**Hand-over after the visit to the rover test field**

The customer is a university group that runs an outdoor test field for Moon surface work. They want a six-wheeled, driverless cargo rover with a sensor cab, a folding arm, and a cargo module that stands on its own four legs. Crews will rehearse deliveries with it: drive out, leave the cargo, fetch it again, with no crane on site. They take two a year.

What they need:

- Mass 800 kg for the rover and 300 kg for the module. The module holds at least 5.5 m³.
- 10 km/h on the flat, for two hours of driving on gravel.
- Climb a firm 15° slope, and park loaded on 25°.
- Pass over a 250 mm rock lying between the wheels, even when a bump presses the body down.
- Turn round in a yard 13 m wide.
- Without cargo, drive straight through a door 2.5 m wide.
- The arm reaches 2.8 m from its shoulder and carries 2 kg. Their tools fit ISO 9409-1-31.5-4-M5.
- Their instruments bolt to a deck grid of 100 mm pitch, for M8.
- Their chargers are for 96 V.
- The cab has the outline and windows of a crewed one, for sight-line studies. Sensors must see ahead, and also behind with the cargo on.
- Stop buttons on both sides and at the tail, and a radio stop. A stop must also halt the module's legs.
- Rain, dust, and students who service it with hand tools.

Price: they have 600,000 euros for each rover with its module, so our cost should stay near 400,000.

We build special vehicles. At two a year there is no money for moulds or press dies, only for simple formers, and we have no press that could shape a large curved panel.

# The design

## What slopes and rocks ask

Loaded, the rover weighs 1,100 kg, or 10.8 kN. I estimate its centre of mass about 0.2 m ahead of the middle axle, where the six wheels share it evenly: 1.8 kN each. I take 3 g for bumps.

- **Climbing 15°**, with 5% rolling drag: 3.3 kN × 0.3815 m tyre radius / 6 = 211 N m per wheel.
- **Parking on 25°:** 4.56 kN × 0.3815 m = 1,740 N m over six wheels.
- **Rock:** the belly must stay above 250 mm when the body is at its lowest.

## Main choices

| Question | Taken | Weighed | Why it loses |
|---|---|---|---|
| Running gear | rocking bogies behind, sprung wishbones in front | rocker-bogies throughout | no springing anywhere, at 10 km/h |
| | | six sprung wheels | six dampers and twelve wishbones, against two and four |
| Wheel drive | hub motor with 32:1 gear | single stage, 10:1 | 24.5 N m needs three times the motor: a 150 mm stack, not 50 |
| Steering | front pair | all six wheels | three times the actuators and knuckles |
| Module shell | stock polyethylene tank | 3 mm aluminium | 19.2 m² weighs about 155 kg against 91 kg, and we can't press its dished ends |
| Arm's place | right deck edge | between cab and cargo | only 282 mm lies between roof and tank |
| Body skin | flat facets, welded | curved panels | we can't press them |

The price aim settles the shell and the skin. It is also why one hub drive serves all six wheels, and why the arm's six joints come in two sizes.

## Keeping six wheels on the ground

Each bogie has its wheels 500 mm either side of the pivot and swings 18° each way, so one wheel can stand 309 mm above the other. Its 3.6 kN acts at the tyre's middle, 301 mm outside the end of the frame's boss. That bends the 60 mm axle, bored 40, with 1.08 kN m: 64 MPa at rest and 192 MPa at 3 g. Quenched and tempered, 42CrMo4 this thick yields at about 650 MPa. Fatigue under the chrome, with the side forces of scrubbing tyres added, has yet to be worked out. The axle is ground and chromed, and the bogies turn on it in greased bronze bushes behind V-rings.

The front wishbones are 385 mm long and swing 10° each way, so each wheel moves 67 mm up and down. The bulkheads end at 350 mm, level with the belly frame.

## A drive inside each rim

The motor's 8.2 N m through 32:1 gives 262 N m before losses; I rate the wheel at 245. At 90 rpm the 763 mm tyre runs at 12.9 km/h. The brake sits on the motor shaft, where 12 N m becomes 384 N m at the wheel.

The wheel runs on two 140 mm angular contact bearings on a fixed spindle, so the reducer carries torque only. A turned cone takes that torque out to the rim. Sixteen screws hold the rim halves together and four others hold the wheel, so it comes off inflated.

## Steering a standing tyre

The tyre's middle lies 153 mm outside the kingpin. Dragging a locked wheel takes about 0.8 × 1.8 kN × 0.153 m = 220 N m. A 3,500 N ball-screw actuator on a 145 mm arm gives 507 N m straight ahead and at least 390 N m at 35°. It hangs on the kingpin carrier, so springing doesn't steer the wheel.

## Cargo that climbs off by itself

The module lies in a trough-shaped cradle, on acetal liners. Flared notches lead its pockets home, and two hooks hold it. A plastic tank settles with time, so each hook's cam slot has a straight leg that lets the hook follow its bar 30 mm down. A slanted leg swings the hook clear on opening.

Each leg is a square telescope with a self-locking Tr24x5 screw. If two legs carry the whole module, each sees 1.5 kN; the drive is rated at 3 kN. The feet touch after about 1,035 mm of the 1,350 mm stroke. That leaves some 300 mm of lift, where about 180 mm clears the open hooks.

## An arm beside the tank

Folded, the booms lie under the tank's flank, with the elbow in a saddle and the wrist on a pad. Stretched level, I estimate 18.5 kg of elbow at 1.7 m, 9 kg of wrist at 3.1 m, 4 kg m from the booms and 2 kg at 3.2 m: about 680 N m at the shoulder. The joint is rated at 720 N m, and its brake holds 6 × 160 = 960 N m. Carbon tubes keep the booms light. Cables run through the hollow shafts.

## Made twice a year

| Pieces | Material | Process, and what it asks |
|---|---|---|
| Frame | 6061 box tube and plate | sawn and laser cut, welded; pivots bored or reamed in line afterwards |
| Cab, fairings, panels | 5052 sheet | laser cut, mostly flat; edges meet at open corners for the weld |
| Wishbones, carriers, knuckles | 6061 plate | milled; constant thickness |
| Hubs, spindles, arm housings | 6061 | turned, then drilled; arm housings also milled, for pad and cable groove |
| Rim halves | 5052, 5 mm | spun on a former |
| Fenders, box cover | ASA | thermoformed on simple formers, with draft |
| Sensor stands | PA12 | printed |
| Hooks | stainless steel 304 | laser cut |

Bought: tyres, motors, reducers, brakes, bearings, actuators, dampers, batteries, inverters, sensors, tank and boom tubes.

## Power, leads and stops

Four 24 V, 125 Ah modules in series give 96 V and 12 kWh. They lie low in the floor, ahead of the electrics. On gravel at 10 km/h, 10% drag takes 1.08 kN × 2.78 m/s = 3.0 kW. With 80% efficiency and 0.5 kW for electronics that is 4.3 kW, or 2.8 hours.

Wheel cables cross to the bogies in a slack bow. In front they are clipped to the carrier and then twist near the kingpin's axis. On the electrics' wall, side buttons would sit about 0.65 m inboard of the fenders' outer edges. So each stands out on a 30 mm box tube welded under the deck rail, 990 mm ahead of the middle axle, with its lead inside. There it is ahead of the folded arm, inboard of the legs and above a battery's way out. The rover's four buttons and its radio stop drop the contactors, and every brake closes. The module has two buttons and its own stop radio in the same net.

## Building and servicing

The frame is welded, bored and painted first. Batteries, electrics tray, deck, cradle and walls follow, then bench-built drives with bogies and front suspension. Cab, module, latches, arm and side stop buttons go on last. With the cables moved aside and the bay floor off, a front battery lifts out sideways through the open middle bay; a rear one must first move forward, past the middle wheel. The arm comes off on its base plate.

## Check against the brief

| Target | Verdict |
|---|---|
| 1,100 kg in all | **missed**: the pieces add up to an estimated 1,225 kg. Shedding 125 kg would mean reworking frame and drives throughout; can the test field take 1,225 kg instead? Rover and module must also be added up apart, against their 800 and 300 kg |
| Module 5.5 m³ | met, 6.5 m³ nominal |
| 10 km/h | met, 12.9 |
| Two hours' driving | to be tested; 2.8 h calculated, 2.6 h at 1,225 kg |
| Climb 15° | to be tested on long climbs: 211 N m of 245 at 1,100 kg, but 235 at 1,225 kg; the 600 N m peak covers short ones |
| Park on 25° | **missed**, since the slope unloads some wheels: 2,304 N m of brake against 1,740; 1,940 at 1,225 kg. Wheels unload in pairs, and four brakes hold only 1,536, so stronger ones must go in, sized from the wheel loads on the slope, checked against the gear's peak torque and then tested; room for them beside the motor leads has to be worked out |
| 250 mm rock | to be tested over the middle 1.4 m: 283 mm under the bulkheads at full bump, less what the loaded tyres squash; **missed** close beside the front wheels, where the kingpins hang down to 212 mm. Their lower joints must rise by 40 mm plus that squash; under the drive there is no room for it, so the kingpins must move inboard, with wishbones and steering force worked out anew |
| 13 m yard | to be tested; about 11 m by geometry, and the bogie tyres scrub |
| 2.5 m door | met, 2.19 m over the fenders; the antennas stand 3.02 m high |
| Arm 2.8 m, 2 kg | reach met, 3.2 m; load to be tested, with about 5% in hand |
| Tool face | met at the arm's flange; with the tool changer that I fit there, each tool needs the changer's other half |
| Deck grid, 96 V | met: 42 holes for M8 at 100 mm pitch; four 24 V modules in series |
| Unloading without a crane | met by geometry; to be tested on uneven ground, as are backing under the module again and the splayed feet, which slide 40 mm outward over 180 mm of lift |
| Cab outline, view ahead and behind | met in layout: glazed screen and side windows, lidars and cameras on roof and tail; blind spots to be tested |
| Stops | met: at the sides, level with the fenders' outer edges, at the tail, by radio and for the legs |
| Rain and dust | to be tested |
| Service with hand tools | to be tested: screws hold wheels, panels and the 27 kg batteries, but how students change the pressed wheel bearings has to be worked out |
| Price | not costed; stock tank, flat skin and repeated drives serve it, but quotes must be added up against the 400,000 euros before release |

Trade-offs I accept: the front wheels differ by only 134 mm before one lifts, and the arm swings inboard only once the module is off.

The changes named in the check are not yet in the model that follows. Release waits for them, for the bogie axle's fatigue sum and the quotes, and for the mass to be settled with the group.

design.py (build123d, millimetres) builds the pieces and their assembly, and ends with product, the parts list, where each made piece names the folder of its shop programs. Its other words: bodies: what moves as one, the first standing still; joins: how the copies of a body hold; joints: a tree, each at 0 in the pose drawn; stops: copies that meet at the end of a range; loops: pins that close a linkage; couples: gears, screws, belts and cables; rolls: how it runs on the floor; springs: their two ends; cables: drawn only; order: each copy with the way it comes from, and how far; show: about six seconds of the product at work; along: threaded on before the wire is fixed; yearly: how many are made in a year; spec: the ratings, loads, sizes and flows of such a product; drives: what moves each axis; tools: tool points with their payload; tolerances: datums, sizes and fits that matter, by piece. Part 1 of 7:

FILE: design.py
"""Six-wheeled lunar cargo rover with sensor cab, folded arm and a cargo module on four legs.

x forward, y left, z up; the origin lies on the ground under the middle axle.
"""
import math
from collections import defaultdict
from types import SimpleNamespace

from build123d import *


X, Y, Z = Vector(1, 0, 0), Vector(0, 1, 0), Vector(0, 0, 1)
SIDES = {"left": 1, "right": -1}
PITCH = {3: 0.5, 4: 0.7, 5: 0.8, 6: 1, 8: 1.25, 10: 1.5, 12: 1.75, 16: 2}  # ISO 261 coarse
CLEAR = {3: 3.4, 4: 4.5, 5: 5.5, 6: 6.6, 8: 9, 10: 11, 12: 13.5}  # ISO 273 medium
CAP_HEAD = {3: 5.5, 4: 7, 5: 8.5, 6: 10, 8: 13, 10: 16, 12: 18}  # ISO 4762
BUTTON_HEAD = {4: (7.6, 2.2), 5: (9.5, 2.75), 6: (10.5, 3.3)}  # ISO 7380
NUT = {4: (7, 3.2, 5), 8: (13, 6.8, 9.2), 10: (16, 8.4, 11.4), 12: (18, 10.8, 14.4)}  # lock nuts: across flats, hexagon, over all
LARGE_WASHER = (10.5, 30, 2.5)  # ISO 7093 M10
WELD_GAP = 0.05
PILOT = 3.4  # for ST4.2 tapping screws
RIVET_NUT = {5: (7, 12), 6: (9, 15)}  # hole, length
SPRING_PIN_WALL = {4: 0.8, 5: 1, 8: 1.5}  # ISO 8752
DOWEL_POSITION = 0.02  # the zone of a blind dowel hole
UP = (Align.CENTER, Align.CENTER, Align.MIN)
DOWN = (Align.CENTER, Align.CENTER, Align.MAX)


# ---------------------------------------------------------------- sketches and features
def sin(degrees):
    return math.sin(math.radians(degrees))


def cos(degrees):
    return math.cos(math.radians(degrees))


def polar(radius, degrees):
    return radius * cos(degrees), radius * sin(degrees)


def spot(point, out=Z, along=None):
    """A place whose z points out of a face: a screw's seat, or the mouth of a hole."""
    return Location(Plane(origin=point, x_dir=along, z_dir=out))


def lay(point, along, across):
    """A place given by its x and y."""
    return spot(point, Vector(along).cross(Vector(across)), along)


def spots(points, z=0, out=Z):
    return [spot((x, y, z), out) for x, y in points]


def circle_of(pcd, count, z=0, out=Z, start=0):
    return spots([polar(pcd / 2, start + 360 * k / count) for k in range(count)], z, out)


def grid(xs, ys):
    return [(x, y) for x in xs for y in ys]


def both(size):
    return -size, size


def mirrored(half):
    """The whole outline from its half on +x."""
    return [*half, *((-p[0], *p[1:]) for p in reversed(half) if p[0])]


def outline(corners, plane=Plane.XY, ease=fillet):
    """A sketch through corners (u, v) or (u, v, radius)."""
    points = [tuple(p[:2]) for p in corners]
    if sum(a[0] * b[1] - a[1] * b[0] for a, b in zip(points, points[1:] + points[:1])) < 0:
        points.reverse()
    with BuildSketch(plane) as sketch:
        Polygon(*points, align=None)
        for corner in corners:
            if len(corner) > 2:
                ease(sketch.vertices().sort_by_distance((*corner[:2], 0))[0], corner[2])
    return sketch.sketch


def oblong(x0, y0, x1, y1, radius=0):
    return [(x, y, radius) if radius else (x, y) for x, y in ((x0, y0), (x1, y0), (x1, y1), (x0, y1))]


def half_section(corners):
    """The section of a turned piece through corners (r, z) or (r, z, chamfer)."""
    return outline(corners, Plane.XZ, chamfer)


def shifted(points, by):
    """An open polyline moved to its left."""
    legs = [(Vector(b) - Vector(a)).normalized() for a, b in zip(points, points[1:])]
    lefts = [Z.cross(leg) for leg in (legs[0], *legs, legs[-1])]
    moved = [Vector(p) + (a + b) * (by / (1 + a.dot(b))) for p, a, b in zip(points, lefts, lefts[1:])]
    return [(p.X, p.Y) for p in moved]


def folded(points, thickness, radius, plane=Plane.XY):
    """The section of a bent sheet that lies to the left of a polyline; radius is the inner one, unless a corner has its own."""
    near = [tuple(p[:2]) for p in points]
    far = shifted(near, thickness)
    for k in range(1, len(points) - 1):
        a, b, c = (Vector(p[:2]) for p in points[k - 1:k + 2])
        turns_left, inner = (b - a).cross(c - b).Z > 0, (*points[k], radius)[2]
        near[k] = (*near[k], inner + thickness * turns_left)
        far[k] = (*far[k], inner + thickness * (not turns_left))
    return outline(near + far[::-1], plane)


def bore(mouths, d, depth, over=0):
    """Plain holes in the piece being built."""
    with Locations(*(mouth * Pos(0, 0, over) for mouth in mouths)):
        Cylinder(d / 2, depth + over, align=DOWN, mode=Mode.SUBTRACT)


def tap(mouths, size, depth, over=0):
    """Blind tapped holes: the thread, and the tap drill three pitches deeper."""
    core, end = (size - PITCH[size]) / 2, depth + 3 * PITCH[size]
    with BuildPart(mode=Mode.PRIVATE) as tool:
        revolve(half_section([(0, over), (size / 2, over), (size / 2, -depth), (core, -depth), (core, -end), (0, -end - 0.6 * core)]), Axis.Z)
    with Locations(*mouths):
        add(tool.part, mode=Mode.SUBTRACT)


def ream(mouths, d, depth):
    """Blind dowel holes: the reamed length, and the drill's point under it."""
    core, end = d / 2 - 0.15, depth + 0.5
    with BuildPart(mode=Mode.PRIVATE) as tool:
        revolve(half_section([(0, 0), (d / 2, 0), (d / 2, -depth), (core, -depth), (core, -end), (0, -end - 0.6 * core)]), Axis.Z)
    with Locations(*mouths):
        add(tool.part, mode=Mode.SUBTRACT)


def block(x0, y0, z0, x1, y1, z1, mode=Mode.ADD):
    with Locations(((x0 + x1) / 2, (y0 + y1) / 2, (z0 + z1) / 2)):
        Box(abs(x1 - x0), abs(y1 - y0), abs(z1 - z0), mode=mode)


def disc(d, z0, z1, centre=(0, 0), mode=Mode.ADD):
    with Locations((*centre, (z0 + z1) / 2)):
        Cylinder(d / 2, abs(z1 - z0), mode=mode)


def plate(corners, thickness, mode=Mode.ADD):
    """A flat blank, half of its thickness on each side of z = 0: the same piece serves left and right."""
    extrude(outline(corners), thickness / 2, both=True, mode=mode)


def pierce(points, d):
    """Holes right through a flat blank."""
    bore(spots(points, 50), d, 100)


def box_tube(section, x0, x1):
    """A length of box tube (width, height, wall) along x."""
    width, height, wall = section
    block(x0, -width / 2, -height / 2, x1, width / 2, height / 2)
    block(x0, wall - width / 2, wall - height / 2, x1, width / 2 - wall, height / 2 - wall, Mode.SUBTRACT)


def facet_plane(corners):
    a, b, c = (Vector(p) for p in corners[:3])
    return Plane(origin=a, x_dir=b - a, z_dir=(b - a).cross(c - a))


def in_facet(corners, x, z):
    """The point at x and z in the plane of three corners."""
    plane = facet_plane(corners)
    return x, plane.origin.Y - plane.z_dir.dot(Vector(x, plane.origin.Y, z) - plane.origin) / plane.z_dir.Y, z


def make_facet(corners, holes=()):
    """One flat plate of a faceted skin; its inner edges meet its neighbours', and the weld fills the open corner. Holes are (points, d)."""
    flat = lambda points: [tuple(facet_plane(corners).to_local_coords(Vector(p)))[:2] for p in points]
    with BuildPart() as facet:
        plate([(*p, 1) for p in shifted(flat([corners[-1], *corners, corners[0]]), WELD_GAP)[1:-1]], PANEL_T)
        for points, d in holes:
            pierce(flat(points), d)
    return facet.part


def threads(mouths, size, depth, male=False, pitch=None):
    """The threads of a bought part, as the product lists them."""
    return [{"male": male, "d": size, "pitch": pitch or PITCH[size], "from": xyz(m.position), "to": xyz((m * Pos(0, 0, -depth)).position)} for m in mouths]


def xyz(vector):
    return [round(v, 5) + 0.0 for v in Vector(vector)]


# ---------------------------------------------------------------- standard parts
def make_cap_screw(size, length):
    head = CAP_HEAD[size] / 2
    with BuildPart() as screw:
        revolve(half_section([(0, -length), (size / 2, -length), (size / 2, 0), (head, 0), (head, size), (0, size)]), Axis.Z)
        with BuildSketch(Plane.XY.offset(size)):
            RegularPolygon(0.4 * size, 6, major_radius=False)
        extrude(amount=-0.55 * size, mode=Mode.SUBTRACT)
    return screw.part


def make_button_screw(size, length):
    head, high = BUTTON_HEAD[size]
    with BuildPart() as screw:
        revolve(half_section([(0, -length), (size / 2, -length), (size / 2, 0), (head / 2, 0), (0.3 * head, high), (0, high)]), Axis.Z)
        with BuildSketch(Plane.XY.offset(high)):
            RegularPolygon(0.3 * size, 6, major_radius=False)
        extrude(amount=-0.6 * high, mode=Mode.SUBTRACT)
    return screw.part


def make_countersunk_screw(size, length):
    with BuildPart() as screw:
        revolve(half_section([(0, -length), (size / 2, -length), (size / 2, -0.62 * size), (1.12 * size, 0), (0, 0)]), Axis.Z)
    return screw.part


def make_tapping_screw(d, length):
    with BuildPart() as screw:
        revolve(half_section([(0, -length), (d / 2, -length), (d / 2, 0), (0.95 * d, 0), (0.7 * d, 0.83 * d), (0, 0.83 * d)]), Axis.Z)
    return screw.part


def make_set_screw(size, length):
    with BuildPart() as screw:
        revolve(half_section([(0, -length), (size / 2, -length, 1), (size / 2, 0, 0.5), (0, 0)]), Axis.Z)
        with BuildSketch():
            RegularPolygon(size / 4, 6, major_radius=False)
        extrude(amount=-0.5 * size, mode=Mode.SUBTRACT)
    return screw.part


def make_dowel(d, length):
    with BuildPart() as pin:
        revolve(half_section([(0, 0), (d / 2, 0, d / 10), (d / 2, length, d / 10), (0, length)]), Axis.Z)
    return pin.part


def make_spring_pin(d, length):
    """ISO 8752, as it sits in its holes; it gives to the pitch error of a bought flange."""
    r, wall = d / 2, SPRING_PIN_WALL[d]
    with BuildPart() as pin:
        revolve(half_section([(r - wall, 0), (r, 0, wall / 2), (r, length, wall / 2), (r - wall, length)]), Axis.Z)
        block(-d / 16, 0, 0, d / 16, r, length, Mode.SUBTRACT)
    return pin.part


def make_shaft_nut(size, outer_d, width, face_d):
    """A self-locking bearing nut, driven by the holes in its back; its stepped face touches the inner ring only."""
    pins = (size + outer_d) / 2
    with BuildPart() as nut:
        revolve(half_section([(size / 2, 0), (face_d / 2, 0), (face_d / 2, 1), (outer_d / 2, 1), (outer_d / 2, width), (size / 2, width)]), Axis.Z)
        bore(circle_of(pins, 4, width), (outer_d - size) / 4, width / 2)
    return nut.part


def make_grease_nipple():
    """DIN 71412 A, M6 x 1."""
    with BuildPart() as nipple:
        with BuildSketch():
            RegularPolygon(3.5, 6, major_radius=False)
        extrude(amount=3)
        revolve(half_section([(0, -5.5), (3, -5.5, 0.5), (3, 3), (2.3, 4), (2.3, 6), (3.25, 7), (3.25, 8), (2, 10), (0, 10)]), Axis.Z)
    return nipple.part


def make_lock_nut(size):
    flats, hexagon, high = NUT[size]
    with BuildPart() as nut:
        with BuildSketch():
            RegularPolygon(flats / 2, 6, major_radius=False)
        extrude(amount=hexagon)
        disc(0.9 * flats, hexagon, high)
        disc(size, 0, high, mode=Mode.SUBTRACT)
    return nut.part


def make_rivet_nut(size):
    """Flush with the wall at z = 0."""
    hole, length = RIVET_NUT[size]
    with BuildPart() as nut:  # the bulge that setting raises behind the wall is left off
        revolve(half_section([(size / 2, -length), (hole / 2, -length), (hole / 2, 0), (size / 2, 0)]), Axis.Z)
    return nut.part


def make_shoulder_screw(d, shoulder, size, thread):
    """ISO 7379; the end of the shoulder, which bears on the work, lies on z = 0."""
    r, head = d / 2 - 0.02, 0.75 * d
    with BuildPart() as screw:
        revolve(half_section([(0, -thread), (size / 2, -thread), (size / 2, 0), (r, 0), (r, shoulder), (head, shoulder), (head, shoulder + 0.7 * d), (0, shoulder + 0.7 * d)]), Axis.Z)
        with BuildSketch(Plane.XY.offset(shoulder + 0.7 * d)):
            RegularPolygon(d / 4, 6, major_radius=False)
        extrude(amount=-0.4 * d, mode=Mode.SUBTRACT)
    return screw.part


def make_ring(bore_d, outer_d, width):
    """A bearing ring, seal, spacer or washer, standing on z = 0."""
    with BuildPart() as ring:
        revolve(half_section(oblong(bore_d / 2, 0, outer_d / 2, width)), Axis.Z)
    return ring.part


def make_flanged_bush(d, outer_d, length, flange_d, flange):
    """The flange stands on z = 0, the sleeve points to -z."""
    with BuildPart() as bush:
        revolve(half_section([(d / 2 + 0.02, -length), (outer_d / 2 + 0.025, -length), (outer_d / 2 + 0.025, 0), (flange_d / 2, 0), (flange_d / 2, flange), (d / 2 + 0.02, flange)]), Axis.Z)
    return bush.part


def make_key(width, length):
    """DIN 6885 A, lying along x on z = 0."""
    with BuildPart() as key:
        with BuildSketch():
            SlotOverall(length, width)
        extrude(amount=width)
    return key.part


def make_magnet():
    with BuildPart() as magnet:
        revolve(half_section([(0, 0), (3, 0, 0.15), (3, 3, 0.15), (0, 3)]), Axis.Z)
    return magnet.part


def make_rivet(d, grip):
    with BuildPart() as rivet:
        revolve(half_section([(0, -grip - d / 2), (0.75 * d, -grip - d / 2), (0.75 * d, -grip), (d / 2, -grip), (d / 2, 0), (0.85 * d, 0), (0.5 * d, 0.5 * d), (0, 0.5 * d)]), Axis.Z)
    return rivet.part


GLAND_AXIS, GLAND_REACH = 20, 42


def make_gland(size, cable):
    """An elbow gland; the cable leaves along +y."""
    branch = spot((0, 0, GLAND_AXIS), Y)
    with BuildPart() as gland:
        with BuildSketch():
            RegularPolygon(0.6 * size, 6, major_radius=False)
        extrude(amount=5)
        revolve(half_section([(0, -6), (size / 2, -6), (size / 2, 5), (0.56 * size, 5), (0.56 * size, GLAND_AXIS + 0.58 * size, 4), (0, GLAND_AXIS + 0.58 * size)]), Axis.Z)
        with Locations(branch):
            Cylinder(0.52 * size, GLAND_REACH, align=UP)
            Cylinder(cable / 2 + 0.2, GLAND_REACH, align=UP, mode=Mode.SUBTRACT)
        disc(0.8 * size, -6, GLAND_AXIS + cable / 2 + 2, mode=Mode.SUBTRACT)
    return gland.part


def make_stator(motor):
    """Stack and end windings of a frameless motor; the stack stands on z = 0."""
    r0, r1, coil = motor.gap_d / 2, motor.od / 2, motor.od / 2 - motor.rim - 0.3
    with BuildPart() as stator:
        revolve(half_section([(r0, 0), (r0 + 1.3, 0), (r0 + 1.3, -motor.wind), (coil, -motor.wind), (coil, 0), (r1, 0), (r1, motor.stack), (coil, motor.stack),
                              (coil, motor.stack + motor.wind), (r0 + 1.3, motor.stack + motor.wind), (r0 + 1.3, motor.stack), (r0, motor.stack)]), Axis.Z)
    return stator.part


def make_rotor(motor):
    with BuildPart() as rotor:
        revolve(half_section(oblong(motor.bore / 2, -2, motor.gap_d / 2 - 0.6, motor.stack + 2)), Axis.Z)
    return rotor.part


def make_brake(brake):
    """Magnet body of a spring-applied brake; its mounting face lies on z = 0."""
    with BuildPart() as body:
        revolve(half_section([(brake.hub / 2 + 0.3, 0), (brake.od / 2, 0), (brake.od / 2, 5), (brake.od / 2 - 1, 5), (brake.od / 2 - 1, 9), (brake.od / 2, 9), (brake.od / 2, brake.length), (brake.hub / 2 + 0.3, brake.length)]), Axis.Z)
        bore(circle_of(brake.pcd, 3, brake.length, start=brake.start), CLEAR[brake.screw], brake.length)
        if brake.tapped:  # for an encoder
            bore(circle_of(brake.pcd, 3, brake.length, start=brake.start + 60), brake.screw, brake.tapped)
    return body.part


def make_brake_hub(brake):
    with BuildPart() as hub:
        revolve(half_section(oblong(brake.bore / 2, 0.5, brake.hub / 2, brake.length - 2)), Axis.Z)
        if brake.key:
            block(0, -brake.key / 2, 0, brake.bore / 2 + 2.8, brake.key / 2, brake.length, Mode.SUBTRACT)
    return hub.part


ACTUATOR_TUBE, ACTUATOR_ROD, ACTUATOR_GEARBOX, ACTUATOR_MOTOR_OFFSET = 38, 25, 52, 46  # bought screw actuators
ACTUATOR_PIN = 12
ACTUATOR_EYE = 28


def make_actuator_housing(closed):
    """A screw actuator along z; the rear pin lies along y at the origin, the motor on -x."""
    with BuildPart() as housing:
        with BuildSketch(Plane.XY.offset(18)):
            with Locations((-ACTUATOR_MOTOR_OFFSET / 2, 0)):
                SlotCenterToCenter(ACTUATOR_MOTOR_OFFSET, ACTUATOR_GEARBOX - 2)
        extrude(amount=45)
        extrude(outline([(-14, -14, 13), (14, -14, 13), (14, 18), (-14, 18)], Plane.XZ), ACTUATOR_GEARBOX / 2, both=True)
        disc(ACTUATOR_TUBE, 63, closed - 25)
        disc(42, 63, 155, (-ACTUATOR_MOTOR_OFFSET, 0))
        disc(ACTUATOR_ROD + 0.2, 60, closed, mode=Mode.SUBTRACT)
        bore([spot((0, 30, 0), Y)], ACTUATOR_PIN + 0.1, 60)
    return housing.part


def make_actuator_rod(closed, slot=0):
    """The front pin lies along y at the origin; a slotted eye takes a flat tang."""
    half = ACTUATOR_EYE / 2
    with BuildPart() as rod:
        disc(ACTUATOR_ROD, 60 - closed, -20)
        extrude(outline([(-half, -20), (half, -20), (half, half, 13), (-half, half, 13)], Plane.XZ), half, both=True)
        bore([spot((0, 30, 0), Y)], ACTUATOR_PIN + 0.1, 60)
        if slot:
            block(-20, -slot / 2, -half, 20, slot / 2, 20, Mode.SUBTRACT)
    return rod.part


# ---------------------------------------------------------------- wheels and hub drives (z along the axle, outward, from the tyre's middle)
TYRE_D, TYRE_W, TYRE_LUGS = 763, 230, 22
AXLE_Z = TYRE_D / 2
AXLES = {"rear": -1000, "middle": 0, "front": 1670}
HALF_TRACK = 975
BEAD_R, BEAD_Z = 203, 85  # 16 inch bead seat, 170 between the flanges
RIM_R, RIM_T, RIM_SPLIT, RIM_PILOT = 225, 5, 60, 250
RIM_PCD, RIM_BOLTS, CLAMP_RING = 364, 16, (338, 384, 10)  # the halves are bolted from inside, close to the bead seat
WHEEL_PCD, WHEEL_RING_D, WHEEL_RING_T = 272, 325, 6
VALVE_D, VALVE_Z = 11.3, 110  # TR13 valve hole, on the inner side
UPRIGHT_Z = -135  # the face of knuckle or bogie that carries a drive
BRACKET_T = 8
DRIVE_PILOT, DRIVE_PCD, DRIVE_FLANGE_D = 130, 176, 200
FLANGE_Z = UPRIGHT_Z + BRACKET_T
SPINDLE_BACK, SPINDLE_WEB, SPINDLE_END = -160, -100, 40
STATOR_Z = -72
WHEEL_BEARING = (140, 175, 18)  # 71828, angular contact
SHIM_T = 0.5  # peeled to set the bearings' preload
WHEEL_BEARING_Z = (-70, 4)
SPINDLE_PITCH, SPINDLE_THREAD_L, SPINDLE_NUT = 2, 21, (WHEEL_BEARING[0], 160, 16, 152)  # M140 x 2
WHEEL_SEAL, WHEEL_SEAL_Z = (150, 180, 13), -86  # DIN 3760
WEAR_SLEEVE, WEAR_SLEEVE_Z = (WHEEL_SEAL[0] - 0.03, WHEEL_SEAL[0] + 0.56, 26), -97
HUB_FLANGE_D, HUB_FACE, HUB_FLANGE_T, HUB_SPIGOT = 296, 48, 18, 190
CAP_PCD, BOSS_PCD, BOSS_D, BOSS_Z = 220, 56, 100, 112
REDUCER_BACK, REDUCER_FACE, REDUCER_PCD, REDUCER_SCREWS, WHEEL_RATIO = -5, 88, 126, 12, 32
REDUCER_DOWEL, BOSS_DOWEL = (5, 16), (8, 20)  # half of each lies in either piece
COVER_T, COVER_PCD, GLAND_AT = 5, 120, (0, -40)
PHASE_WAY, HALL_WAY = polar(49, -90), polar(49, -115)
SHAFT_D, SHAFT_BACK, KEY_W, KEY_L, KEY_DEPTH = 19, -142, 6, 20, 3.5  # DIN 6885 keys
MAGNET_Z = -150.3  # 1 over the encoder's chip
KEYS_Z = (-120, 10)
ENCODER_BOARD_D, ENCODER_HOLES, BOARD_T, SPACER_H = 46, grid([0], both(17)), 1.6, 6
WHEEL_MOTOR = SimpleNamespace(od=115, stack=50, wind=6.5, gap_d=87, bore=72, rim=2.8)
WHEEL_BRAKE = SimpleNamespace(od=86, length=42, pcd=72, screw=4, hub=34, bore=SHAFT_D, key=KEY_W, start=60, tapped=0)
FENDER_R, FENDER_T, FENDER_SHEET = 488, 2.9, 4.5  # its wall, and the sheet that it is formed from
FENDER_CHORD, FENDER_HEM, FENDER_DRAFT = 300, 425, 8  # both ends lie on a chord; the side faces reach down to the hem
FENDER_HALF = 122  # the hem flares out at 45 degrees to this half width, where it is trimmed
FENDER_SHOULDER, FENDER_CROWN = (468, 112), 58  # the crease above the side face (r, z), and half the flat crown
PEAK_FLANK, PEAK_R = 21, 140  # two straight flanks leave the arch this many degrees from the top of the wheel, and meet in a rounded peak
FLAP_T, FLAP_FROM, FLAP_SPAN, FLAP_HEM = 2, 41, 44, 428
FENDER_LEAN, STAY_ANGLE, STAY_W, STAY_SCREWS = 10, 34, 50, both(22)
STAY_WASHER = (5.3, 10, 1)  # ISO 7089; it seats the curved fender on its flat stay
STAY_R = FENDER_R - FENDER_T - STAY_WASHER[2] - 0.03
RIVET_ANGLE, RIVET_R = 44, 446


def make_tyre():
    crown, side = TYRE_D / 2, TYRE_W / 2
    bead = 0.978 * BEAD_R  # it is stretched onto its seat
    half = [(bead, BEAD_Z - 15), (bead, BEAD_Z - 6), (bead + 6, BEAD_Z), (RIM_R + 3, BEAD_Z), (RIM_R + 3, BEAD_Z + 12), (256, side), (336, side), (crown - 9, side - 15), (crown, side - 40)]
    inside = [(crown - 32, BEAD_Z - 15)]  # the air space
    flip = lambda points: [(r, -z) for r, z in reversed(points)]
    with BuildPart() as tyre:
        revolve(outline(half + flip(half) + flip(inside) + inside, Plane.XZ), Axis.Z)
        for way in (1, -1):  # staggered grooves run from the crown down each shoulder
            with BuildPart(mode=Mode.PRIVATE) as groove:
                extrude(outline([(crown - 17, -6 * way), (crown - 19, 78 * way), (crown - 52, (side - 2) * way), (crown - 52, 125 * way), (crown + 5, 125 * way), (crown + 5, -6 * way)], Plane.XZ), 19, both=True)
            with Locations(*(Rot(0, 0, 360 * (k + way / 4) / TYRE_LUGS) for k in range(TYRE_LUGS))):
                add(groove.part, mode=Mode.SUBTRACT)
    return tyre.part


def rim_mandrel(depth):
    """The inside of a rim half, from its bolting face outward."""
    return [(RIM_PILOT / 2, RIM_T), (BEAD_R - RIM_T, RIM_T), (BEAD_R - RIM_T, depth + RIM_T), (RIM_R, depth + RIM_T)]


def valve_seat():
    return spot((BEAD_R, 0, VALVE_Z), -X)


def rim_bolts(z, out=Z):
    return circle_of(RIM_PCD, RIM_BOLTS, z, out, 180 / RIM_BOLTS)


def make_valve():
    r = VALVE_D / 2
    with BuildPart() as valve:
        revolve(half_section([(0, -1.5), (8, -1.5), (8, 0), (r, 0), (r, RIM_T + 0.2), (r + 0.7, RIM_T + 0.2), (4, 22), (4, 36), (0, 36)]), Axis.Z)
    return valve.part


def make_rim_half(depth, valve=False):
    with BuildPart() as rim:
        revolve(folded(rim_mandrel(depth)[::-1], RIM_T, RIM_T, Plane.XZ), Axis.Z)
        bore(circle_of(WHEEL_PCD, 4, RIM_T), CLEAR[12], RIM_T)
        bore(rim_bolts(RIM_T), CLEAR[8], RIM_T)
        if valve:
            bore([valve_seat()], VALVE_D, 1, RIM_T + 1)
    return rim.part


def make_rim_barrel():
    return make_rim_half(BEAD_Z + RIM_SPLIT, valve=True)


def make_rim_lip():
    return make_rim_half(BEAD_Z - RIM_SPLIT)


def make_wheel_ring():
    with BuildPart() as ring:
        disc(WHEEL_RING_D, 0, WHEEL_RING_T)
        disc(RIM_PILOT + 0.5, 0, WHEEL_RING_T, mode=Mode.SUBTRACT)
        bore(circle_of(WHEEL_PCD, 4, WHEEL_RING_T), CLEAR[12], WHEEL_RING_T)
    return ring.part


def make_clamp_ring():
    inside, outside, thick = CLAMP_RING
    with BuildPart() as ring:
        disc(outside, 0, thick)
        disc(inside, 0, thick, mode=Mode.SUBTRACT)
        bore(rim_bolts(thick), 8, thick)
    return ring.part


def reducer_dowels(z):
    return circle_of(REDUCER_PCD, 2, z, start=180 / REDUCER_SCREWS)


def boss_dowels(z, out=Z):
    return circle_of(BOSS_PCD, 3, z, out, 30)


def make_spindle():
    seat, stator = WHEEL_BEARING[0] / 2 - 0.01, WHEEL_MOTOR.od / 2  # g6: the standing inner rings slide on, and the nut clamps them
    with BuildPart() as spindle:
        revolve(half_section([(55, SPINDLE_BACK, 0.5), (DRIVE_PILOT / 2 - 0.1, SPINDLE_BACK, 1), (DRIVE_PILOT / 2 - 0.1, FLANGE_Z), (DRIVE_FLANGE_D / 2, FLANGE_Z, 1), (DRIVE_FLANGE_D / 2, FLANGE_Z + 16, 1),
                              (WHEEL_SEAL[0] / 2, FLANGE_Z + 16), (WHEEL_SEAL[0] / 2, WHEEL_BEARING_Z[0], 1), (seat, WHEEL_BEARING_Z[0]), (seat, SPINDLE_END, 1), (stator + 0.025, SPINDLE_END, 0.5),
                              (stator + 0.025, STATOR_Z), (stator - WHEEL_MOTOR.rim, STATOR_Z), (stator - WHEEL_MOTOR.rim, SPINDLE_WEB + 18), (18, SPINDLE_WEB + 18), (18, SPINDLE_WEB + 12),
                              (20.995, SPINDLE_WEB + 12), (20.995, SPINDLE_WEB, 0.5), (55, SPINDLE_WEB)]), Axis.Z)  # J7 for the 6004
        bore(circle_of(DRIVE_PCD, 6, FLANGE_Z, -Z), 10, 16)
        bore(circle_of(WHEEL_BRAKE.pcd, 3, SPINDLE_WEB, -Z, 60), 4, 18)
        bore(spots([PHASE_WAY], SPINDLE_WEB, -Z), 11, 18)  # three phases of 6 mm2 in their sleeve
        bore(spots([HALL_WAY], SPINDLE_WEB, -Z), 6, 18)
        tap(circle_of(REDUCER_PCD, REDUCER_SCREWS, SPINDLE_END), 5, 14)
        ream(reducer_dowels(SPINDLE_END), REDUCER_DOWEL[0], REDUCER_DOWEL[1] / 2)
        tap(circle_of(COVER_PCD, 3, SPINDLE_BACK, -Z, 60), 4, 10)
    return spindle.part


def make_bearing_spacer():
    """With the shim it is as long as the hub's land, less the preload."""
    length = WHEEL_BEARING_Z[1] - WHEEL_BEARING_Z[0] - WHEEL_BEARING[2] - SHIM_T
    with BuildPart() as spacer:
        revolve(half_section(oblong(WHEEL_BEARING[0] / 2 + 0.15, 0, 75, length, 0.8)), Axis.Z)
    return spacer.part


def make_magnet_holder():
    """Keeps the encoder's magnet away from the steel shaft."""
    with BuildPart() as holder:
        revolve(half_section([(0, MAGNET_Z + 3), (3.05, MAGNET_Z + 3), (3.05, MAGNET_Z), (6, MAGNET_Z, 0.5), (6, SHAFT_BACK), (3.03, SHAFT_BACK), (3.03, SHAFT_BACK + 5, 0.5), (0, SHAFT_BACK + 5)]), Axis.Z)
    return holder.part


def make_rotor_shaft():
    drum, top = WHEEL_MOTOR.bore / 2 - 0.015, STATOR_Z + WHEEL_MOTOR.stack + 2
    with BuildPart() as shaft:
        revolve(half_section([(0, SHAFT_BACK + 6), (3.05, SHAFT_BACK + 6), (3.05, SHAFT_BACK), (SHAFT_D / 2 - 0.015, SHAFT_BACK, 1), (SHAFT_D / 2 - 0.015, SPINDLE_WEB), (10.005, SPINDLE_WEB + 1), (10.005, SPINDLE_WEB + 12), (13, SPINDLE_WEB + 12),
                              (13, STATOR_Z - 6), (drum + 3, STATOR_Z - 6, 0.5), (drum + 3, STATOR_Z - 2), (drum, STATOR_Z - 2), (drum, top, 1), (13, top), (13, REDUCER_BACK), (SHAFT_D / 2, REDUCER_BACK),
                              (SHAFT_D / 2, 25, 1), (0, 25)]), Axis.Z)
        for z in KEYS_Z:
            with BuildSketch(Plane.YZ.offset(SHAFT_D / 2 - KEY_DEPTH)):
                with Locations((0, z)):
                    SlotOverall(KEY_L, KEY_W, rotation=90)
            extrude(amount=KEY_DEPTH, mode=Mode.SUBTRACT)
    return shaft.part


def make_wheel_reducer():
    with BuildPart() as housing:
        revolve(half_section([(16.2, REDUCER_BACK), (WHEEL_MOTOR.od / 2, REDUCER_BACK), (WHEEL_MOTOR.od / 2, SPINDLE_END), (74, SPINDLE_END), (74, SPINDLE_END + 8), (55, SPINDLE_END + 8), (55, REDUCER_FACE - 8),
                              (40.2, REDUCER_FACE - 8), (40.2, SPINDLE_END), (16.2, SPINDLE_END)]), Axis.Z)
        bore(circle_of(REDUCER_PCD, REDUCER_SCREWS, SPINDLE_END + 8), CLEAR[5], 8)
        bore(reducer_dowels(SPINDLE_END + 8), REDUCER_DOWEL[0], 8)
    return housing.part


def make_wheel_reducer_input():
    with BuildPart() as sun:
        revolve(half_section([(SHAFT_D / 2, REDUCER_BACK, 0.5), (16, REDUCER_BACK), (16, SPINDLE_END), (0, SPINDLE_END), (0, 27), (SHAFT_D / 2, 27)]), Axis.Z)
        block(0, -KEY_W / 2, REDUCER_BACK, SHAFT_D / 2 + 2.8, KEY_W / 2, 27, Mode.SUBTRACT)
    return sun.part


def make_wheel_reducer_output():
    with BuildPart() as flange:
        disc(80, SPINDLE_END + 0.2, REDUCER_FACE)
        bore(circle_of(BOSS_PCD, 6, REDUCER_FACE), 8, 14)
        bore(boss_dowels(REDUCER_FACE), BOSS_DOWEL[0], BOSS_DOWEL[1] / 2)
    return flange.part


def make_hub():
    seat, (inner, outer), width = WHEEL_BEARING[1] / 2 - 0.02, WHEEL_BEARING_Z, WHEEL_BEARING[2]
    back = HUB_FACE - HUB_FLANGE_T
    with BuildPart() as hub:
        revolve(half_section([(WHEEL_SEAL[1] / 2, WHEEL_SEAL_Z - 2, 1), (96, WHEEL_SEAL_Z - 2, 1), (96, back), (HUB_FLANGE_D / 2, back, 1), (HUB_FLANGE_D / 2, HUB_FACE, 0.5), (HUB_SPIGOT / 2 - 0.03, HUB_FACE),
                              (HUB_SPIGOT / 2 - 0.03, HUB_FACE + 4, 0.5), (seat, HUB_FACE + 4, 1), (seat, outer), (83, outer), (83, inner + width), (seat, inner + width), (seat, WHEEL_SEAL_Z + WHEEL_SEAL[2], 0.5),
                              (WHEEL_SEAL[1] / 2, WHEEL_SEAL_Z + WHEEL_SEAL[2])]), Axis.Z)
        bore(circle_of(WHEEL_PCD, 4, HUB_FACE), 12, HUB_FLANGE_T)
        bore(circle_of(CAP_PCD, 4, HUB_FACE, start=45), CLEAR[6], HUB_FLANGE_T)
    return hub.part


def make_hub_cap():
    """The polished cone takes the reducer's torque out to the wheel."""
    seat = RIM_SPLIT - RIM_T
    with BuildPart() as cap:
        revolve(half_section([(0, REDUCER_FACE), (62, REDUCER_FACE), (62, 84), (HUB_SPIGOT / 2, 68), (HUB_SPIGOT / 2, HUB_FACE, 0.8), (HUB_FLANGE_D / 2, HUB_FACE, 0.5), (HUB_FLANGE_D / 2, seat, 0.5), (RIM_PILOT / 2 - 0.3, seat),
                              (RIM_PILOT / 2 - 0.3, 75), (BOSS_D / 2, 101), (BOSS_D / 2, BOSS_Z, 2), (0, BOSS_Z)]), Axis.Z)
        bore(circle_of(BOSS_PCD, 6, BOSS_Z), CLEAR[8], BOSS_Z - REDUCER_FACE)
        bore(circle_of(WHEEL_PCD, 4, seat), CLEAR[12], seat - HUB_FACE)
        ream(boss_dowels(REDUCER_FACE, -Z), BOSS_DOWEL[0], BOSS_DOWEL[1] / 2 + 1)
        tap(circle_of(CAP_PCD, 4, HUB_FACE, -Z, 45), 6, 14)
    return cap.part


def make_drive_cover():
    with BuildPart() as cover:
        disc(DRIVE_PILOT - 1, -COVER_T, 0)
        bore(circle_of(COVER_PCD, 3, start=60), CLEAR[4], COVER_T)
        bore(spots(ENCODER_HOLES), 3, COVER_T)
        bore(spots([GLAND_AT]), 25, COVER_T)  # M25 x 1.5 gland
    return cover.part


def make_encoder_board():
    with BuildPart() as board:
        disc(ENCODER_BOARD_D, 0, BOARD_T)
        bore(spots(ENCODER_HOLES, BOARD_T), 3.2, BOARD_T)
    return board.part


def fender_side(radius):
    return FENDER_SHOULDER[1] + (FENDER_SHOULDER[0] - radius) * math.tan(math.radians(FENDER_DRAFT))


def fender_section(hem):
    """The outer skin across the wheel, as (r, z)."""
    half = [(FENDER_R, FENDER_CROWN), FENDER_SHOULDER, (hem, fender_side(hem))]
    return [(r, -z) for r, z in half[::-1]] + half


def flap_section():
    """It nests in the fender, and lies against its crown and side faces."""
    crown, side = FENDER_R - FENDER_T, FENDER_SHOULDER[0] - 14
    half = [(crown, FENDER_CROWN - 7), (side + 5, FENDER_SHOULDER[1] - 22), *((r, fender_side(r) - FENDER_T / cos(FENDER_DRAFT)) for r in (side, FLAP_HEM))]
    skin = [(r, -z) for r, z in half[::-1]] + half
    return skin + shifted(skin, FLAP_T)[::-1]


def fender_frame():
    """A fender's own frame has z along its pull, which is x at the wheel."""
    return Plane(origin=(FENDER_CHORD, 0, 0), x_dir=Y, z_dir=X)


def sweep_arch(section):
    """Sweeps a section (r, z) over the wheel, in the fender's own frame."""
    on_arch = lambda angle, r=FENDER_R: Vector(r * sin(angle), 0, r * cos(angle) - FENDER_CHORD)
    peak, end = -FENDER_LEAN, 62
    centre = on_arch(peak, (FENDER_R - PEAK_R) / cos(PEAK_FLANK))
    on_peak = lambda angle: centre + Vector(sin(angle), 0, cos(angle)) * PEAK_R
    left, right = peak - PEAK_FLANK, peak + PEAK_FLANK
    with BuildLine() as crown:
        ThreePointArc(on_arch(-end), on_arch((left - end) / 2), on_arch(left))
        Line(on_arch(left), on_peak(left))
        ThreePointArc(on_peak(left), on_peak(peak), on_peak(right))
        Line(on_peak(right), on_arch(right))
        ThreePointArc(on_arch(right), on_arch((right + end) / 2), on_arch(end))
    start = Plane(origin=on_arch(0, 0), x_dir=(-sin(end), 0, cos(end)), z_dir=(-cos(end), 0, -sin(end)))
    sweep(start * section.face(), crown.wire())


def fender_tool(skin=0):
    """The inside of a fender, or with skin its outside, carried on past the hem and the chord."""
    inside = shifted(fender_section(FENDER_R - PEAK_R + 15), FENDER_T - skin)
    hem = FENDER_HEM + skin / cos(45)
    flare = [(FENDER_HALF + 30, 0), (FENDER_HALF + 8, hem - 8), (FENDER_HALF - 12, hem + 12)]
    with BuildPart() as tool:
        sweep_arch(outline(inside))
        revolve(outline(mirrored(flare), Plane.YZ.shift_origin((0, 0, -FENDER_CHORD))), Axis((0, 0, -FENDER_CHORD), Y))
        block(-600, -300, -1000, 600, 300, -15, Mode.SUBTRACT)
    return tool.part


def rivet_seats(angle, depth=0):
    """One in the crown and one in each side face."""
    out = Vector(polar(1, angle))
    sides = [(out * RIVET_R + Z * (way * fender_side(RIVET_R)), out * sin(FENDER_DRAFT) + Z * (way * cos(FENDER_DRAFT))) for way in (1, -1)]
    return [spot(point - normal * depth, normal) for point, normal in ((out * FENDER_R, out), *sides)]


def stay_seats(radius):
    return [spot((*polar(radius, angle), z), (*polar(1, angle), 0)) for angle in both(STAY_ANGLE) for z in STAY_SCREWS]


def make_fender():
    """Turned half round, it serves a wheel whose fender leans the other way."""
    own = Location(fender_frame()).inverse()
    with BuildPart() as fender:
        add(fender_tool(FENDER_T))
        block(-600, -FENDER_HALF, 0, 600, FENDER_HALF, 400, Mode.INTERSECT)
        add(fender_tool(), mode=Mode.SUBTRACT)
        bore([own * seat for angle in both(RIVET_ANGLE) for seat in rivet_seats(angle)], 4.1, FENDER_T + 1, 1)
        bore([own * seat for seat in stay_seats(FENDER_R)], CLEAR[5], FENDER_T + 1, 1)
    return fender.part


def make_flap():
    """Turned over, it serves at the fender's other end."""
    with BuildPart() as flap:
        revolve(outline(flap_section(), Plane.XZ.rotated((0, 0, -FLAP_SPAN / 2))), Axis.Z, FLAP_SPAN)
        bore(rivet_seats(RIVET_ANGLE - FLAP_FROM - FLAP_SPAN / 2, FENDER_T), 4.1, FLAP_T + 1, 1)
    return flap.part


def make_fender_bracket():
    """A ring under the drive's flange with two stays; two sets of holes lean the fender either way."""
    with BuildPart() as bracket:
        disc(DRIVE_FLANGE_D + 10, UPRIGHT_Z, FLANGE_Z)
        for angle in both(STAY_ANGLE):
            extrude(folded([(80, UPRIGHT_Z), (400, UPRIGHT_Z), (STAY_R, -42), (STAY_R, 36)], BRACKET_T, 12, Plane.XZ.rotated((0, 0, angle))), STAY_W / 2, both=True)
        disc(DRIVE_PILOT + 1, UPRIGHT_Z, FLANGE_Z, mode=Mode.SUBTRACT)
        for lean in both(FENDER_LEAN):
            bore(circle_of(DRIVE_PCD, 6, FLANGE_Z, start=30 + lean), CLEAR[10], BRACKET_T)
        bore(stay_seats(STAY_R), 5, BRACKET_T)
    return bracket.part


# ---------------------------------------------------------------- rear bogies
UPRIGHT_Y = HALF_TRACK + UPRIGHT_Z
BOGIE_X, BOGIE_Z, BOGIE_SWING = (AXLES["rear"] + AXLES["middle"]) / 2, 405, 18
BOGIE_HALF = AXLES["middle"] - BOGIE_X
BOGIE_PLATE_T, BOGIE_TUBE, BOGIE_TUBE_HALF = 15, (80, 120, 4), 370
BOGIE_TUBE_Y = UPRIGHT_Y - BOGIE_PLATE_T - BOGIE_TUBE[0] / 2
SLEEVE_D, SLEEVE_L, NIPPLE_AT = 90, 170, 51
BOGIE_BUSH = (60, 68, 40, 88, 3)  # bore, outside, length, flange
AXLE_D, AXLE_CHAMFER = BOGIE_BUSH[0] - 0.08, 0.45  # ground; the bushes close by 0.05 as they are pressed in
SLEEVE_Y = UPRIGHT_Y + 7 - SLEEVE_L
AXLE_BORE, COLLAR_L, COLLAR_BOLT, BOSS_OD, BOSS_Y = 40, 31, 20, 76, 495
V_RING = (BOSS_OD - 0.6, BOGIE_BUSH[3], 9)  # stretched onto boss and collar, its lip runs on the bush's flange
BOSS_L = SLEEVE_Y - BOGIE_BUSH[4] - 0.2 - BOSS_Y
AXLE_PLUG_D = AXLE_BORE + 0.4  # squeezed into the bore
COLLAR_Y = SLEEVE_Y + SLEEVE_L + BOGIE_BUSH[4] + 0.2
AXLE_LOCK_Y = 640
BUFFER_D, BUFFER_H, BUFFER_Y, STOP_ARM, STOP_T, STOP_HALF = 60, 15, 610, 250, 20, 70


def make_bogie_plate():
    drop = AXLE_Z - BOGIE_Z
    with BuildPart() as beam:
        plate(mirrored([(250, 68, 200), (BOGIE_HALF - 20, drop + 103), (BOGIE_HALF - 20, drop - 103), (250, -72, 200)]), BOGIE_PLATE_T)
        for x in both(BOGIE_HALF):
            disc(DRIVE_FLANGE_D + 12, -BOGIE_PLATE_T / 2, BOGIE_PLATE_T / 2, (x, drop))
            pierce([(x, drop)], DRIVE_PILOT + 0.2)
            pierce([(x + u, drop + v) for u, v in (polar(DRIVE_PCD / 2, 60 * k) for k in range(6))], CLEAR[10])
        pierce([(0, 0)], SLEEVE_D + 0.4)
    return beam.part


def make_bogie_tube():
    with BuildPart() as tube:
        box_tube(BOGIE_TUBE, -BOGIE_TUBE_HALF, BOGIE_TUBE_HALF)
        bore([spot((0, 50, 0), Y)], SLEEVE_D + 0.4, 100)
    return tube.part


def nipple_seat():
    return spot((SLEEVE_D / 2, 0, NIPPLE_AT), X)


def make_bogie_sleeve():
    with BuildPart() as sleeve:
        revolve(half_section(oblong(BOGIE_BUSH[1] / 2, 0, SLEEVE_D / 2, SLEEVE_L, 1)), Axis.Z)  # H7, bored after welding
        bore([nipple_seat()], 6, 15)
    return sleeve.part


def make_axle_boss():
    with BuildPart() as boss:
        revolve(half_section(oblong(BOGIE_BUSH[0] / 2, 0, BOSS_OD / 2, BOSS_L, 1)), Axis.Z)  # H7, both bored in line after welding
        bore([spot((50, 0, AXLE_LOCK_Y - BOSS_Y), X)], 10.5, 100)
    return boss.part


def make_bogie_axle():
    half = COLLAR_Y + COLLAR_L
    with BuildPart() as axle:
        revolve(half_section([(AXLE_BORE / 2, -half), (AXLE_D / 2, -half, AXLE_CHAMFER), (AXLE_D / 2, half, AXLE_CHAMFER), (AXLE_BORE / 2, half)]), Axis.Z)
        bore([spot((0, 50, z), Y) for z in both(COLLAR_Y + COLLAR_BOLT)], 10.5, 100)
        bore([spot((50, 0, z), X) for z in both(AXLE_LOCK_Y)], 10.5, 100)  # in the neutral plane
    return axle.part


def make_axle_plug():
    with BuildPart() as plug:
        revolve(half_section([(0, 3), (BOGIE_BUSH[0] / 2, 3, 1.5), (BOGIE_BUSH[0] / 2, 0), (AXLE_PLUG_D / 2, 0), (AXLE_PLUG_D / 2, -5, 0.5), (AXLE_PLUG_D / 2 - 2, -5), (AXLE_PLUG_D / 2 - 2, 0), (0, 0)]), Axis.Z)
    return plug.part


def make_axle_collar():
    with BuildPart() as collar:
        revolve(half_section(oblong(BOGIE_BUSH[0] / 2, 0, BOSS_OD / 2, COLLAR_L, 1)), Axis.Z)
        bore([spot((0, 50, COLLAR_BOLT), Y)], 10.5, 100)
    return collar.part


def make_buffer():
    with BuildPart() as buffer:
        disc(BUFFER_D, 0, BUFFER_H)
        disc(10, -18, 0)
    return buffer.part


# ---------------------------------------------------------------- front suspension and steering (x from the front axle)
KNUCKLE_T, KNUCKLE_HALF, STEER_ARM, STEER_LUG, STEER_RANGE = 36, 125, 145, 18, 35
KINGPIN_Y = UPRIGHT_Y - KNUCKLE_T / 2
KINGPIN_BUSH = PIVOT_BUSH = (20, 24, 25, 32, 1.9)
CARRIER_T, CARRIER_JAW, EYE_W = 40, KNUCKLE_HALF + 2, 27.8
WISHBONE_Y, WISHBONE_L, WISHBONE_T, WISHBONE_SWING = 330, 385, 32, 10
WISHBONE_Z = {"Lower": 376, "Upper": 586}  # nothing between the kingpin carriers hangs below the belly
STEER_Z = sum(WISHBONE_Z.values()) / 2
PIVOT_SHIM = 2  # peeled to take up the weldment's tolerance
PIVOT_D, PIVOT_CHAMFER, EYE_GAP = PIVOT_BUSH[0] - 0.04, 1, PIVOT_SHIM + 2
EYE_X = CARRIER_T / 2 + EYE_GAP
BULKHEAD_T, BULKHEAD_BACK, BULKHEAD_EDGE = 15, -260, 26
PIVOT_ROD_X = (BULKHEAD_BACK - EYE_GAP - EYE_W - 0.2, EYE_X + EYE_W + 0.2)
CLIP_AT, CLIP_SCREW, WHEEL_CABLE = (-107, STEER_Z - AXLE_Z), 18, 14  # the wheel's cable is clipped to the carrier
DAMPER_X, DAMPER_FOOT, DAMPER_HEAD, DAMPER_EYE = -36, (560, WISHBONE_Z["Lower"]), (535, 875), 25
DAMPER_L = math.dist(DAMPER_FOOT, DAMPER_HEAD)
SPRING_FROM, SPRING_L, SPRING_D, SPRING_WIRE = 170, 270, 78, 12
STEER_CLOSED, STEER_MID = 335, 435
STEER_GAP, BOOM_T, BOOM_GAP, LUG_T = ACTUATOR_EYE + 0.6, 10, ACTUATOR_GEARBOX + 2.6, 15  # each pin of actuator and damper is held on both sides

def make_wishbone(damper_fork=False):
    """y runs outward from the inner pivots."""
    near, far, tip, back = EYE_X, EYE_X + EYE_W, WISHBONE_L + 20, BULKHEAD_BACK - EYE_GAP
    foot, left, right = DAMPER_FOOT[0] - WISHBONE_Y, DAMPER_X - DAMPER_EYE / 2 - 0.5, DAMPER_X + DAMPER_EYE / 2 + 0.5
    inside = [(-132, foot - 22, 10), (left, foot - 22), (left, foot + 30, 9), (right, foot + 30, 9), (right, foot - 22), (near, foot - 22, 10)] if damper_fork else [(-55, 298, 20), (near, 298, 20)]
    with BuildPart() as arm:
        plate([(near, -20), (far, -20), (far, tip), (near, tip), (near, 344, 9), (-near, 344, 9), (-near, tip), (-far, tip), (-far, 352, 20), (back - EYE_W, 62, 30), (back - EYE_W, -20), (back, -20), (back, 44, 20), *inside], WISHBONE_T)
        bore([spot((far, 0, 0), X), spot((far, WISHBONE_L, 0), X), spot((-far, WISHBONE_L, 0), -X), spot((back - EYE_W, 0, 0), -X)], PIVOT_BUSH[1], EYE_W)
        if damper_fork:
            bore([spot((far, foot, 0), X)], 12.2, far - right)
            tap([spot((left, foot, 0), X)], 12, 24)
    return arm.part


def make_lower_wishbone():
    return make_wishbone(damper_fork=True)


def make_upper_wishbone():
    return make_wishbone()


def make_kingpin_carrier():
    """x runs outward from the kingpin, y up from the axle."""
    top, head, pivot = CARRIER_JAW + EYE_W, WISHBONE_Z["Upper"] - AXLE_Z + 24, WISHBONE_Y + WISHBONE_L - KINGPIN_Y
    with BuildPart() as carrier:
        plate([(22, CARRIER_JAW), (22, top), (-45, top, 20), (-80, head, 20), (-135, head, 20), (-135, -50, 40), (-72, -top, 20), (22, -top), (22, -CARRIER_JAW), (-45, -CARRIER_JAW, 20), (-80, -70, 30),
               (-80, CARRIER_JAW, 20)], CARRIER_T)
        bore([spot((0, top, 0), Y), spot((0, -top, 0), -Y)], KINGPIN_BUSH[1], EYE_W)
        pierce([(pivot, z - AXLE_Z) for z in WISHBONE_Z.values()], 12.2)
        tap([spot((CLIP_AT[0], CLIP_AT[1] - CLIP_SCREW, z), Z * z) for z in both(CARRIER_T / 2)], 5, 12)
    return carrier.part


def make_pivot_rod():
    """Passes both bulkheads and both inner eyes of a wishbone."""
    length = PIVOT_ROD_X[1] - PIVOT_ROD_X[0]
    with BuildPart() as rod:
        revolve(half_section([(0, 0), (PIVOT_D / 2, 0, PIVOT_CHAMFER), (PIVOT_D / 2, length, PIVOT_CHAMFER), (0, length)]), Axis.Z)
        tap([spot((0, 0, length)), spot((0, 0, 0), -Z)], 10, 20)
    return rod.part


def make_pivot_sleeve():
    """A through bolt draws two of them, by their broad feet, against the carrier."""
    length, foot = PIVOT_ROD_X[1] - CARRIER_T / 2, PIVOT_BUSH[3] / 2
    with BuildPart() as sleeve:
        revolve(half_section([(6.1, 0), (foot, 0, 0.3), (foot, PIVOT_SHIM), (PIVOT_D / 2, PIVOT_SHIM), (PIVOT_D / 2, length, 0.5), (6.1, length)]), Axis.Z)
    return sleeve.part


def make_cable_clip():
    """The cable runs along x; the screw stands at the origin."""
    r = WHEEL_CABLE / 2 + 2
    with BuildPart() as clip:
        block(-6, -6, 0, 6, CLIP_SCREW, 2)
        with Locations(spot((0, CLIP_SCREW, r + 0.1), X)):
            Cylinder(r, 12)
            Cylinder(WHEEL_CABLE / 2, 12, mode=Mode.SUBTRACT)
        pierce([(0, 0)], CLEAR[5])
    return clip.part


def make_knuckle():
    r, arm = DRIVE_FLANGE_D / 2 + 5, STEER_Z - AXLE_Z
    fork, tip, throat = STEER_GAP / 2 + STEER_LUG, -STEER_ARM - 18, 3 - r
    with BuildPart() as knuckle:
        plate([(r, 45, 30), (50, 100, 30), (22, KNUCKLE_HALF), (-50, KNUCKLE_HALF, 30), (-80, arm + fork, 30), (tip, arm + fork), (tip, arm + STEER_GAP / 2), (throat, arm + STEER_GAP / 2, 9),
               (throat, arm - STEER_GAP / 2, 9), (tip, arm - STEER_GAP / 2), (tip, arm - fork), (-r - 20, arm - fork, 12), (-r, 20, 30), (-r, -45, 30), (-50, -100, 30), (-22, -KNUCKLE_HALF),
               (22, -KNUCKLE_HALF), (50, -100, 30), (r, -45, 30)], KNUCKLE_T)
        pierce([(0, 0)], DRIVE_PILOT)
        bore(circle_of(DRIVE_PCD, 6, KNUCKLE_T / 2), CLEAR[10], KNUCKLE_T)
        tap([spot((0, KNUCKLE_HALF, 0), Y), spot((0, -KNUCKLE_HALF, 0), -Y)], 16, 26)
        bore([spot((-STEER_ARM, arm + fork, 0), Y)], ACTUATOR_PIN + 0.1, 2 * fork)
    return knuckle.part


def make_steering_boom():
    """Two are welded to the carrier, so that the springing doesn't steer the wheel; y from the kingpin."""
    root = -CARRIER_T / 2
    with BuildPart() as boom:
        plate([(root, -134), (root, -82), (-60, -86, 30), (-STEER_ARM - 25, -165, 60), (-STEER_ARM - 20, -STEER_MID - 20, 15), (-STEER_ARM + 20, -STEER_MID - 20, 15), (-STEER_ARM + 35, -205, 60), (-60, -148, 30)], BOOM_T)
        pierce([(-STEER_ARM, -STEER_MID)], ACTUATOR_PIN + 0.2)
    return boom.part


def damper_eye():
    with Locations(Rot(90, 0, 0)):
        Cylinder(17, DAMPER_EYE)
        Cylinder(6.05, DAMPER_EYE, mode=Mode.SUBTRACT)


def make_damper_body():
    stroke = (DAMPER_FOOT[0] - WISHBONE_Y) * sin(WISHBONE_SWING)
    with BuildPart() as body:
        revolve(half_section([(0, 12), (10, 12), (10, 40), (22, 52), (22, SPRING_FROM - 8), (41, SPRING_FROM - 8), (41, SPRING_FROM), (22, SPRING_FROM), (22, 350), (8.1, 350),
                              (8.1, 280 + stroke), (18.1, 280 + stroke), (18.1, 260 - stroke), (0, 260 - stroke)]), Axis.Z)
        damper_eye()
    return body.part


def make_damper_rod():
    """The upper eye lies at the origin."""
    seat = SPRING_FROM + SPRING_L - DAMPER_L
    with BuildPart() as rod:
        revolve(half_section([(0, 260 - DAMPER_L), (18, 260 - DAMPER_L), (18, 280 - DAMPER_L), (8, 280 - DAMPER_L), (8, seat), (41, seat), (41, seat + 8), (10, seat + 20), (10, -12), (0, -12)]), Axis.Z)
        damper_eye()
    return rod.part


# ---------------------------------------------------------------- frame and panels
FRAME_Y = 560
SILL, RAIL, POST = (50, 160, 3), (50, 100, 3), (50, 50, 3)  # box tube: width, height, wall
TUBE_Y, INNER_Y = FRAME_Y - 25, FRAME_Y - 50
BELLY_Z, FLOOR_Z, RAIL_Z, DECK_Z = 350, 510, 905, 1005
POSTS_X = (-975, 65, 1200)
SILL_X, RAIL_X = (POSTS_X[0] - 25, POSTS_X[2] + 25), (-1090, 2040)
BULKHEADS_X = (AXLES["front"] + BULKHEAD_BACK + BULKHEAD_T / 2, AXLES["front"] + (CARRIER_T - BULKHEAD_T) / 2)
CRADLE_BOLTS = grid((-850, -450, 250), both(300))
ARM_BEAMS_X = (660, 860)
CROSS_X = (POSTS_X[0], -850, -450, POSTS_X[1], 250, *ARM_BEAMS_X, POSTS_X[2], *BULKHEADS_X, RAIL_X[1] - 25)
SPINE_Y = 200
PANEL_T, SHEET_T, DECK_T, TRAY_T = 2, 3, 4, 4
POST_SCREWS_Z = (FLOOR_Z + 50, RAIL_Z - 50)
BELLY_SCREWS_X, FLOOR_SCREWS_X, WALL_SCREWS_X = (-900, -300, 200, 650, 1100), (200, 650, 1100), (-620, -380)
DECK_SCREWS_X, CAB_SCREWS_X = (-1040, -550, -50, 450, 1120), (1300, 1600, 1950)
CROSS_SCREWS_Y, WALL_SCREW_Z = both(400), FLOOR_Z - 18
TRAY_BEARER_X, TRAY_SCREWS_Y = -548, both(312)  # carries the tray's middle, between the feet of its units
DECK_END = 1160
FAIRING_X, FAIRING_Y, FAIRING_Z, FAIRING_NOSE = (-860, 95), 715, (RAIL_Z + 3, DECK_Z - 3), 140  # its flat flank, and where it meets the rail
TAIL_Y, TAIL_EDGE_Z, TAIL_RAMP_X = 640, (940, 1040), (-1000, -960)  # the tail tapers, and stands over the deck
SKIRTS_X, SKIRT_Z, SKIRT_END = {"Rear skirt": (-860, -450), "Front skirt": (-190, 0)}, (835, RAIL_Z + 0.4), 50
SIDE_LAMPS_X, SIDE_LAMP_Z, BEZEL = (-310, -115), 968, (470, 68)
STOP_RISE = (FLOOR_Z - BUFFER_H - BOGIE_Z - (STOP_ARM + STOP_T / 2) * sin(BOGIE_SWING)) / cos(BOGIE_SWING)
BUFFER_X = round((STOP_ARM + STOP_T / 2) * cos(BOGIE_SWING) - STOP_RISE * sin(BOGIE_SWING))
SILL_BRACKET_X, SILL_BRACKET_SCREWS = 870, [(-7.5 * k, FLOOR_Z - 25 - 25 * k) for k in range(3)]
ARM_BOLTS = grid((610, 905), (RAIL_Z + 25, DECK_Z - 25))
FANS, FAN_D, FAN_HOLES, FILTER_T = [(y, 842) for y in (-440, -290, -140, 60)], 92, [(-41.25, -41.25), (41.25, 41.25)], 5
EXHAUSTS, EXHAUST, EXHAUST_HOLES = grid(both(200), [780]), (150, 125), grid(both(69), both(69))  # flange and cut-out
WALL_SEAL = (8, 12)
DISCONNECT, CHARGE_SOCKET = (-10, 650, 100, 140), (155, 640, 100, 100)  # y, z, width, height
SIDE_STOP, SIDE_STOP_TUBE = (990, 1014, RAIL_Z - 15), (30, 30, 2)  # where a side's stop button is seated, and the tube under the deck rail that carries it
STOP_WAYS = [(-440, 730), (440, 730)]  # their leads pass the service wall here
STATION, STATION_SCREWS, TAIL_STATIONS = (68, 53), grid([0], both(42)), [(y, 955) for y in both(450)]  # stop buttons in their own boxes
PORT_Z, WALL_PORT_Z = 640, 548  # cable ways
WALL_WAYS = {"wheel": 480, "steering": 435, "loom": 390, "camera": 345, "data aerial": 300, "stop aerial": 255, "minus": 190, "plus": -40, "arm": -390}
BATTERY_PORTS = [(POSTS_X[1] + 100, WALL_WAYS[pole]) for pole in ("minus", "plus")]
WAY_CABLES = {"wheel": WHEEL_CABLE, "steering": 8, "loom": 14, "minus": 12, "plus": 12, "arm": 8}
WALL_PORTS = {(side * y, WALL_PORT_Z): WAY_CABLES.get(name, 6) for name, y in WALL_WAYS.items() for side in (both(1) if name in ("wheel", "steering") else [1])}
WALL_PORTS.update(dict.fromkeys(STOP_WAYS, 6))
SIDE_PORTS = [(-680, 620), (-320, 620)]
FRONT_PORTS = grid((*both(440), 380), [PORT_Z])
PORT_D = 32
BATTERY, BATTERY_LEDGE, BATTERIES = (520, 480, 140), 110, grid((365, 900), both(255))
BATTERY_SCREWS, BEARER = [(-220, -200), (220, 200)], (50, 15)
BATTERY_Z = BELLY_Z + BEARER[1]
CRUSH_D = 16  # sleeves where a bolt clamps a box tube
LATCH_PORTS, LIDAR_PORT, CAMERA_PORT = [(-300, 200), (-300, -200)], (-1045, 120), (1060, 400)
DECK_PORTS = [*LATCH_PORTS, LIDAR_PORT, CAMERA_PORT]
WAY_D, RAIL_WAY_X, TAIL_WAY_X = 16, -210, -1045
CAB_PORT, ROOF_PORTS, TAIL_Z = (1480, 383), [(1620, 330), (1620, -330)], 955


def sill_nuts(sides):
    top, middle = SILL[1] / 2, BELLY_Z + SILL[1] / 2
    flank = [*grid(WALL_SCREWS_X, [WALL_SCREW_Z]), *((SILL_BRACKET_X + u, v) for u, v in SILL_BRACKET_SCREWS)]
    return [*spots(grid(BELLY_SCREWS_X, [0]), -top, -Z), *spots(grid(FLOOR_SCREWS_X, [0]), top), *(spot((x, side * 25, z - middle), Y * side) for side in sides for x, z in flank)]


def make_sill():
    """Drilled on both sides, so that one piece serves left and right."""
    with BuildPart() as sill:
        box_tube(SILL, *SILL_X)
        bore([spot((BOGIE_X, 30, BOGIE_Z - BELLY_Z - SILL[1] / 2), Y)], BOSS_OD + 0.4, 60)
        bore(sill_nuts((1, -1)), RIVET_NUT[5][0], SILL[2])
    return sill.part


def beam_nuts():
    return spots(grid(CROSS_SCREWS_Y, [0]), SILL[1] / 2)


def make_floor_beam():
    with BuildPart() as beam:
        box_tube(SILL, -INNER_Y, INNER_Y)
        bore(beam_nuts(), RIVET_NUT[5][0], SILL[2])
    return beam.part
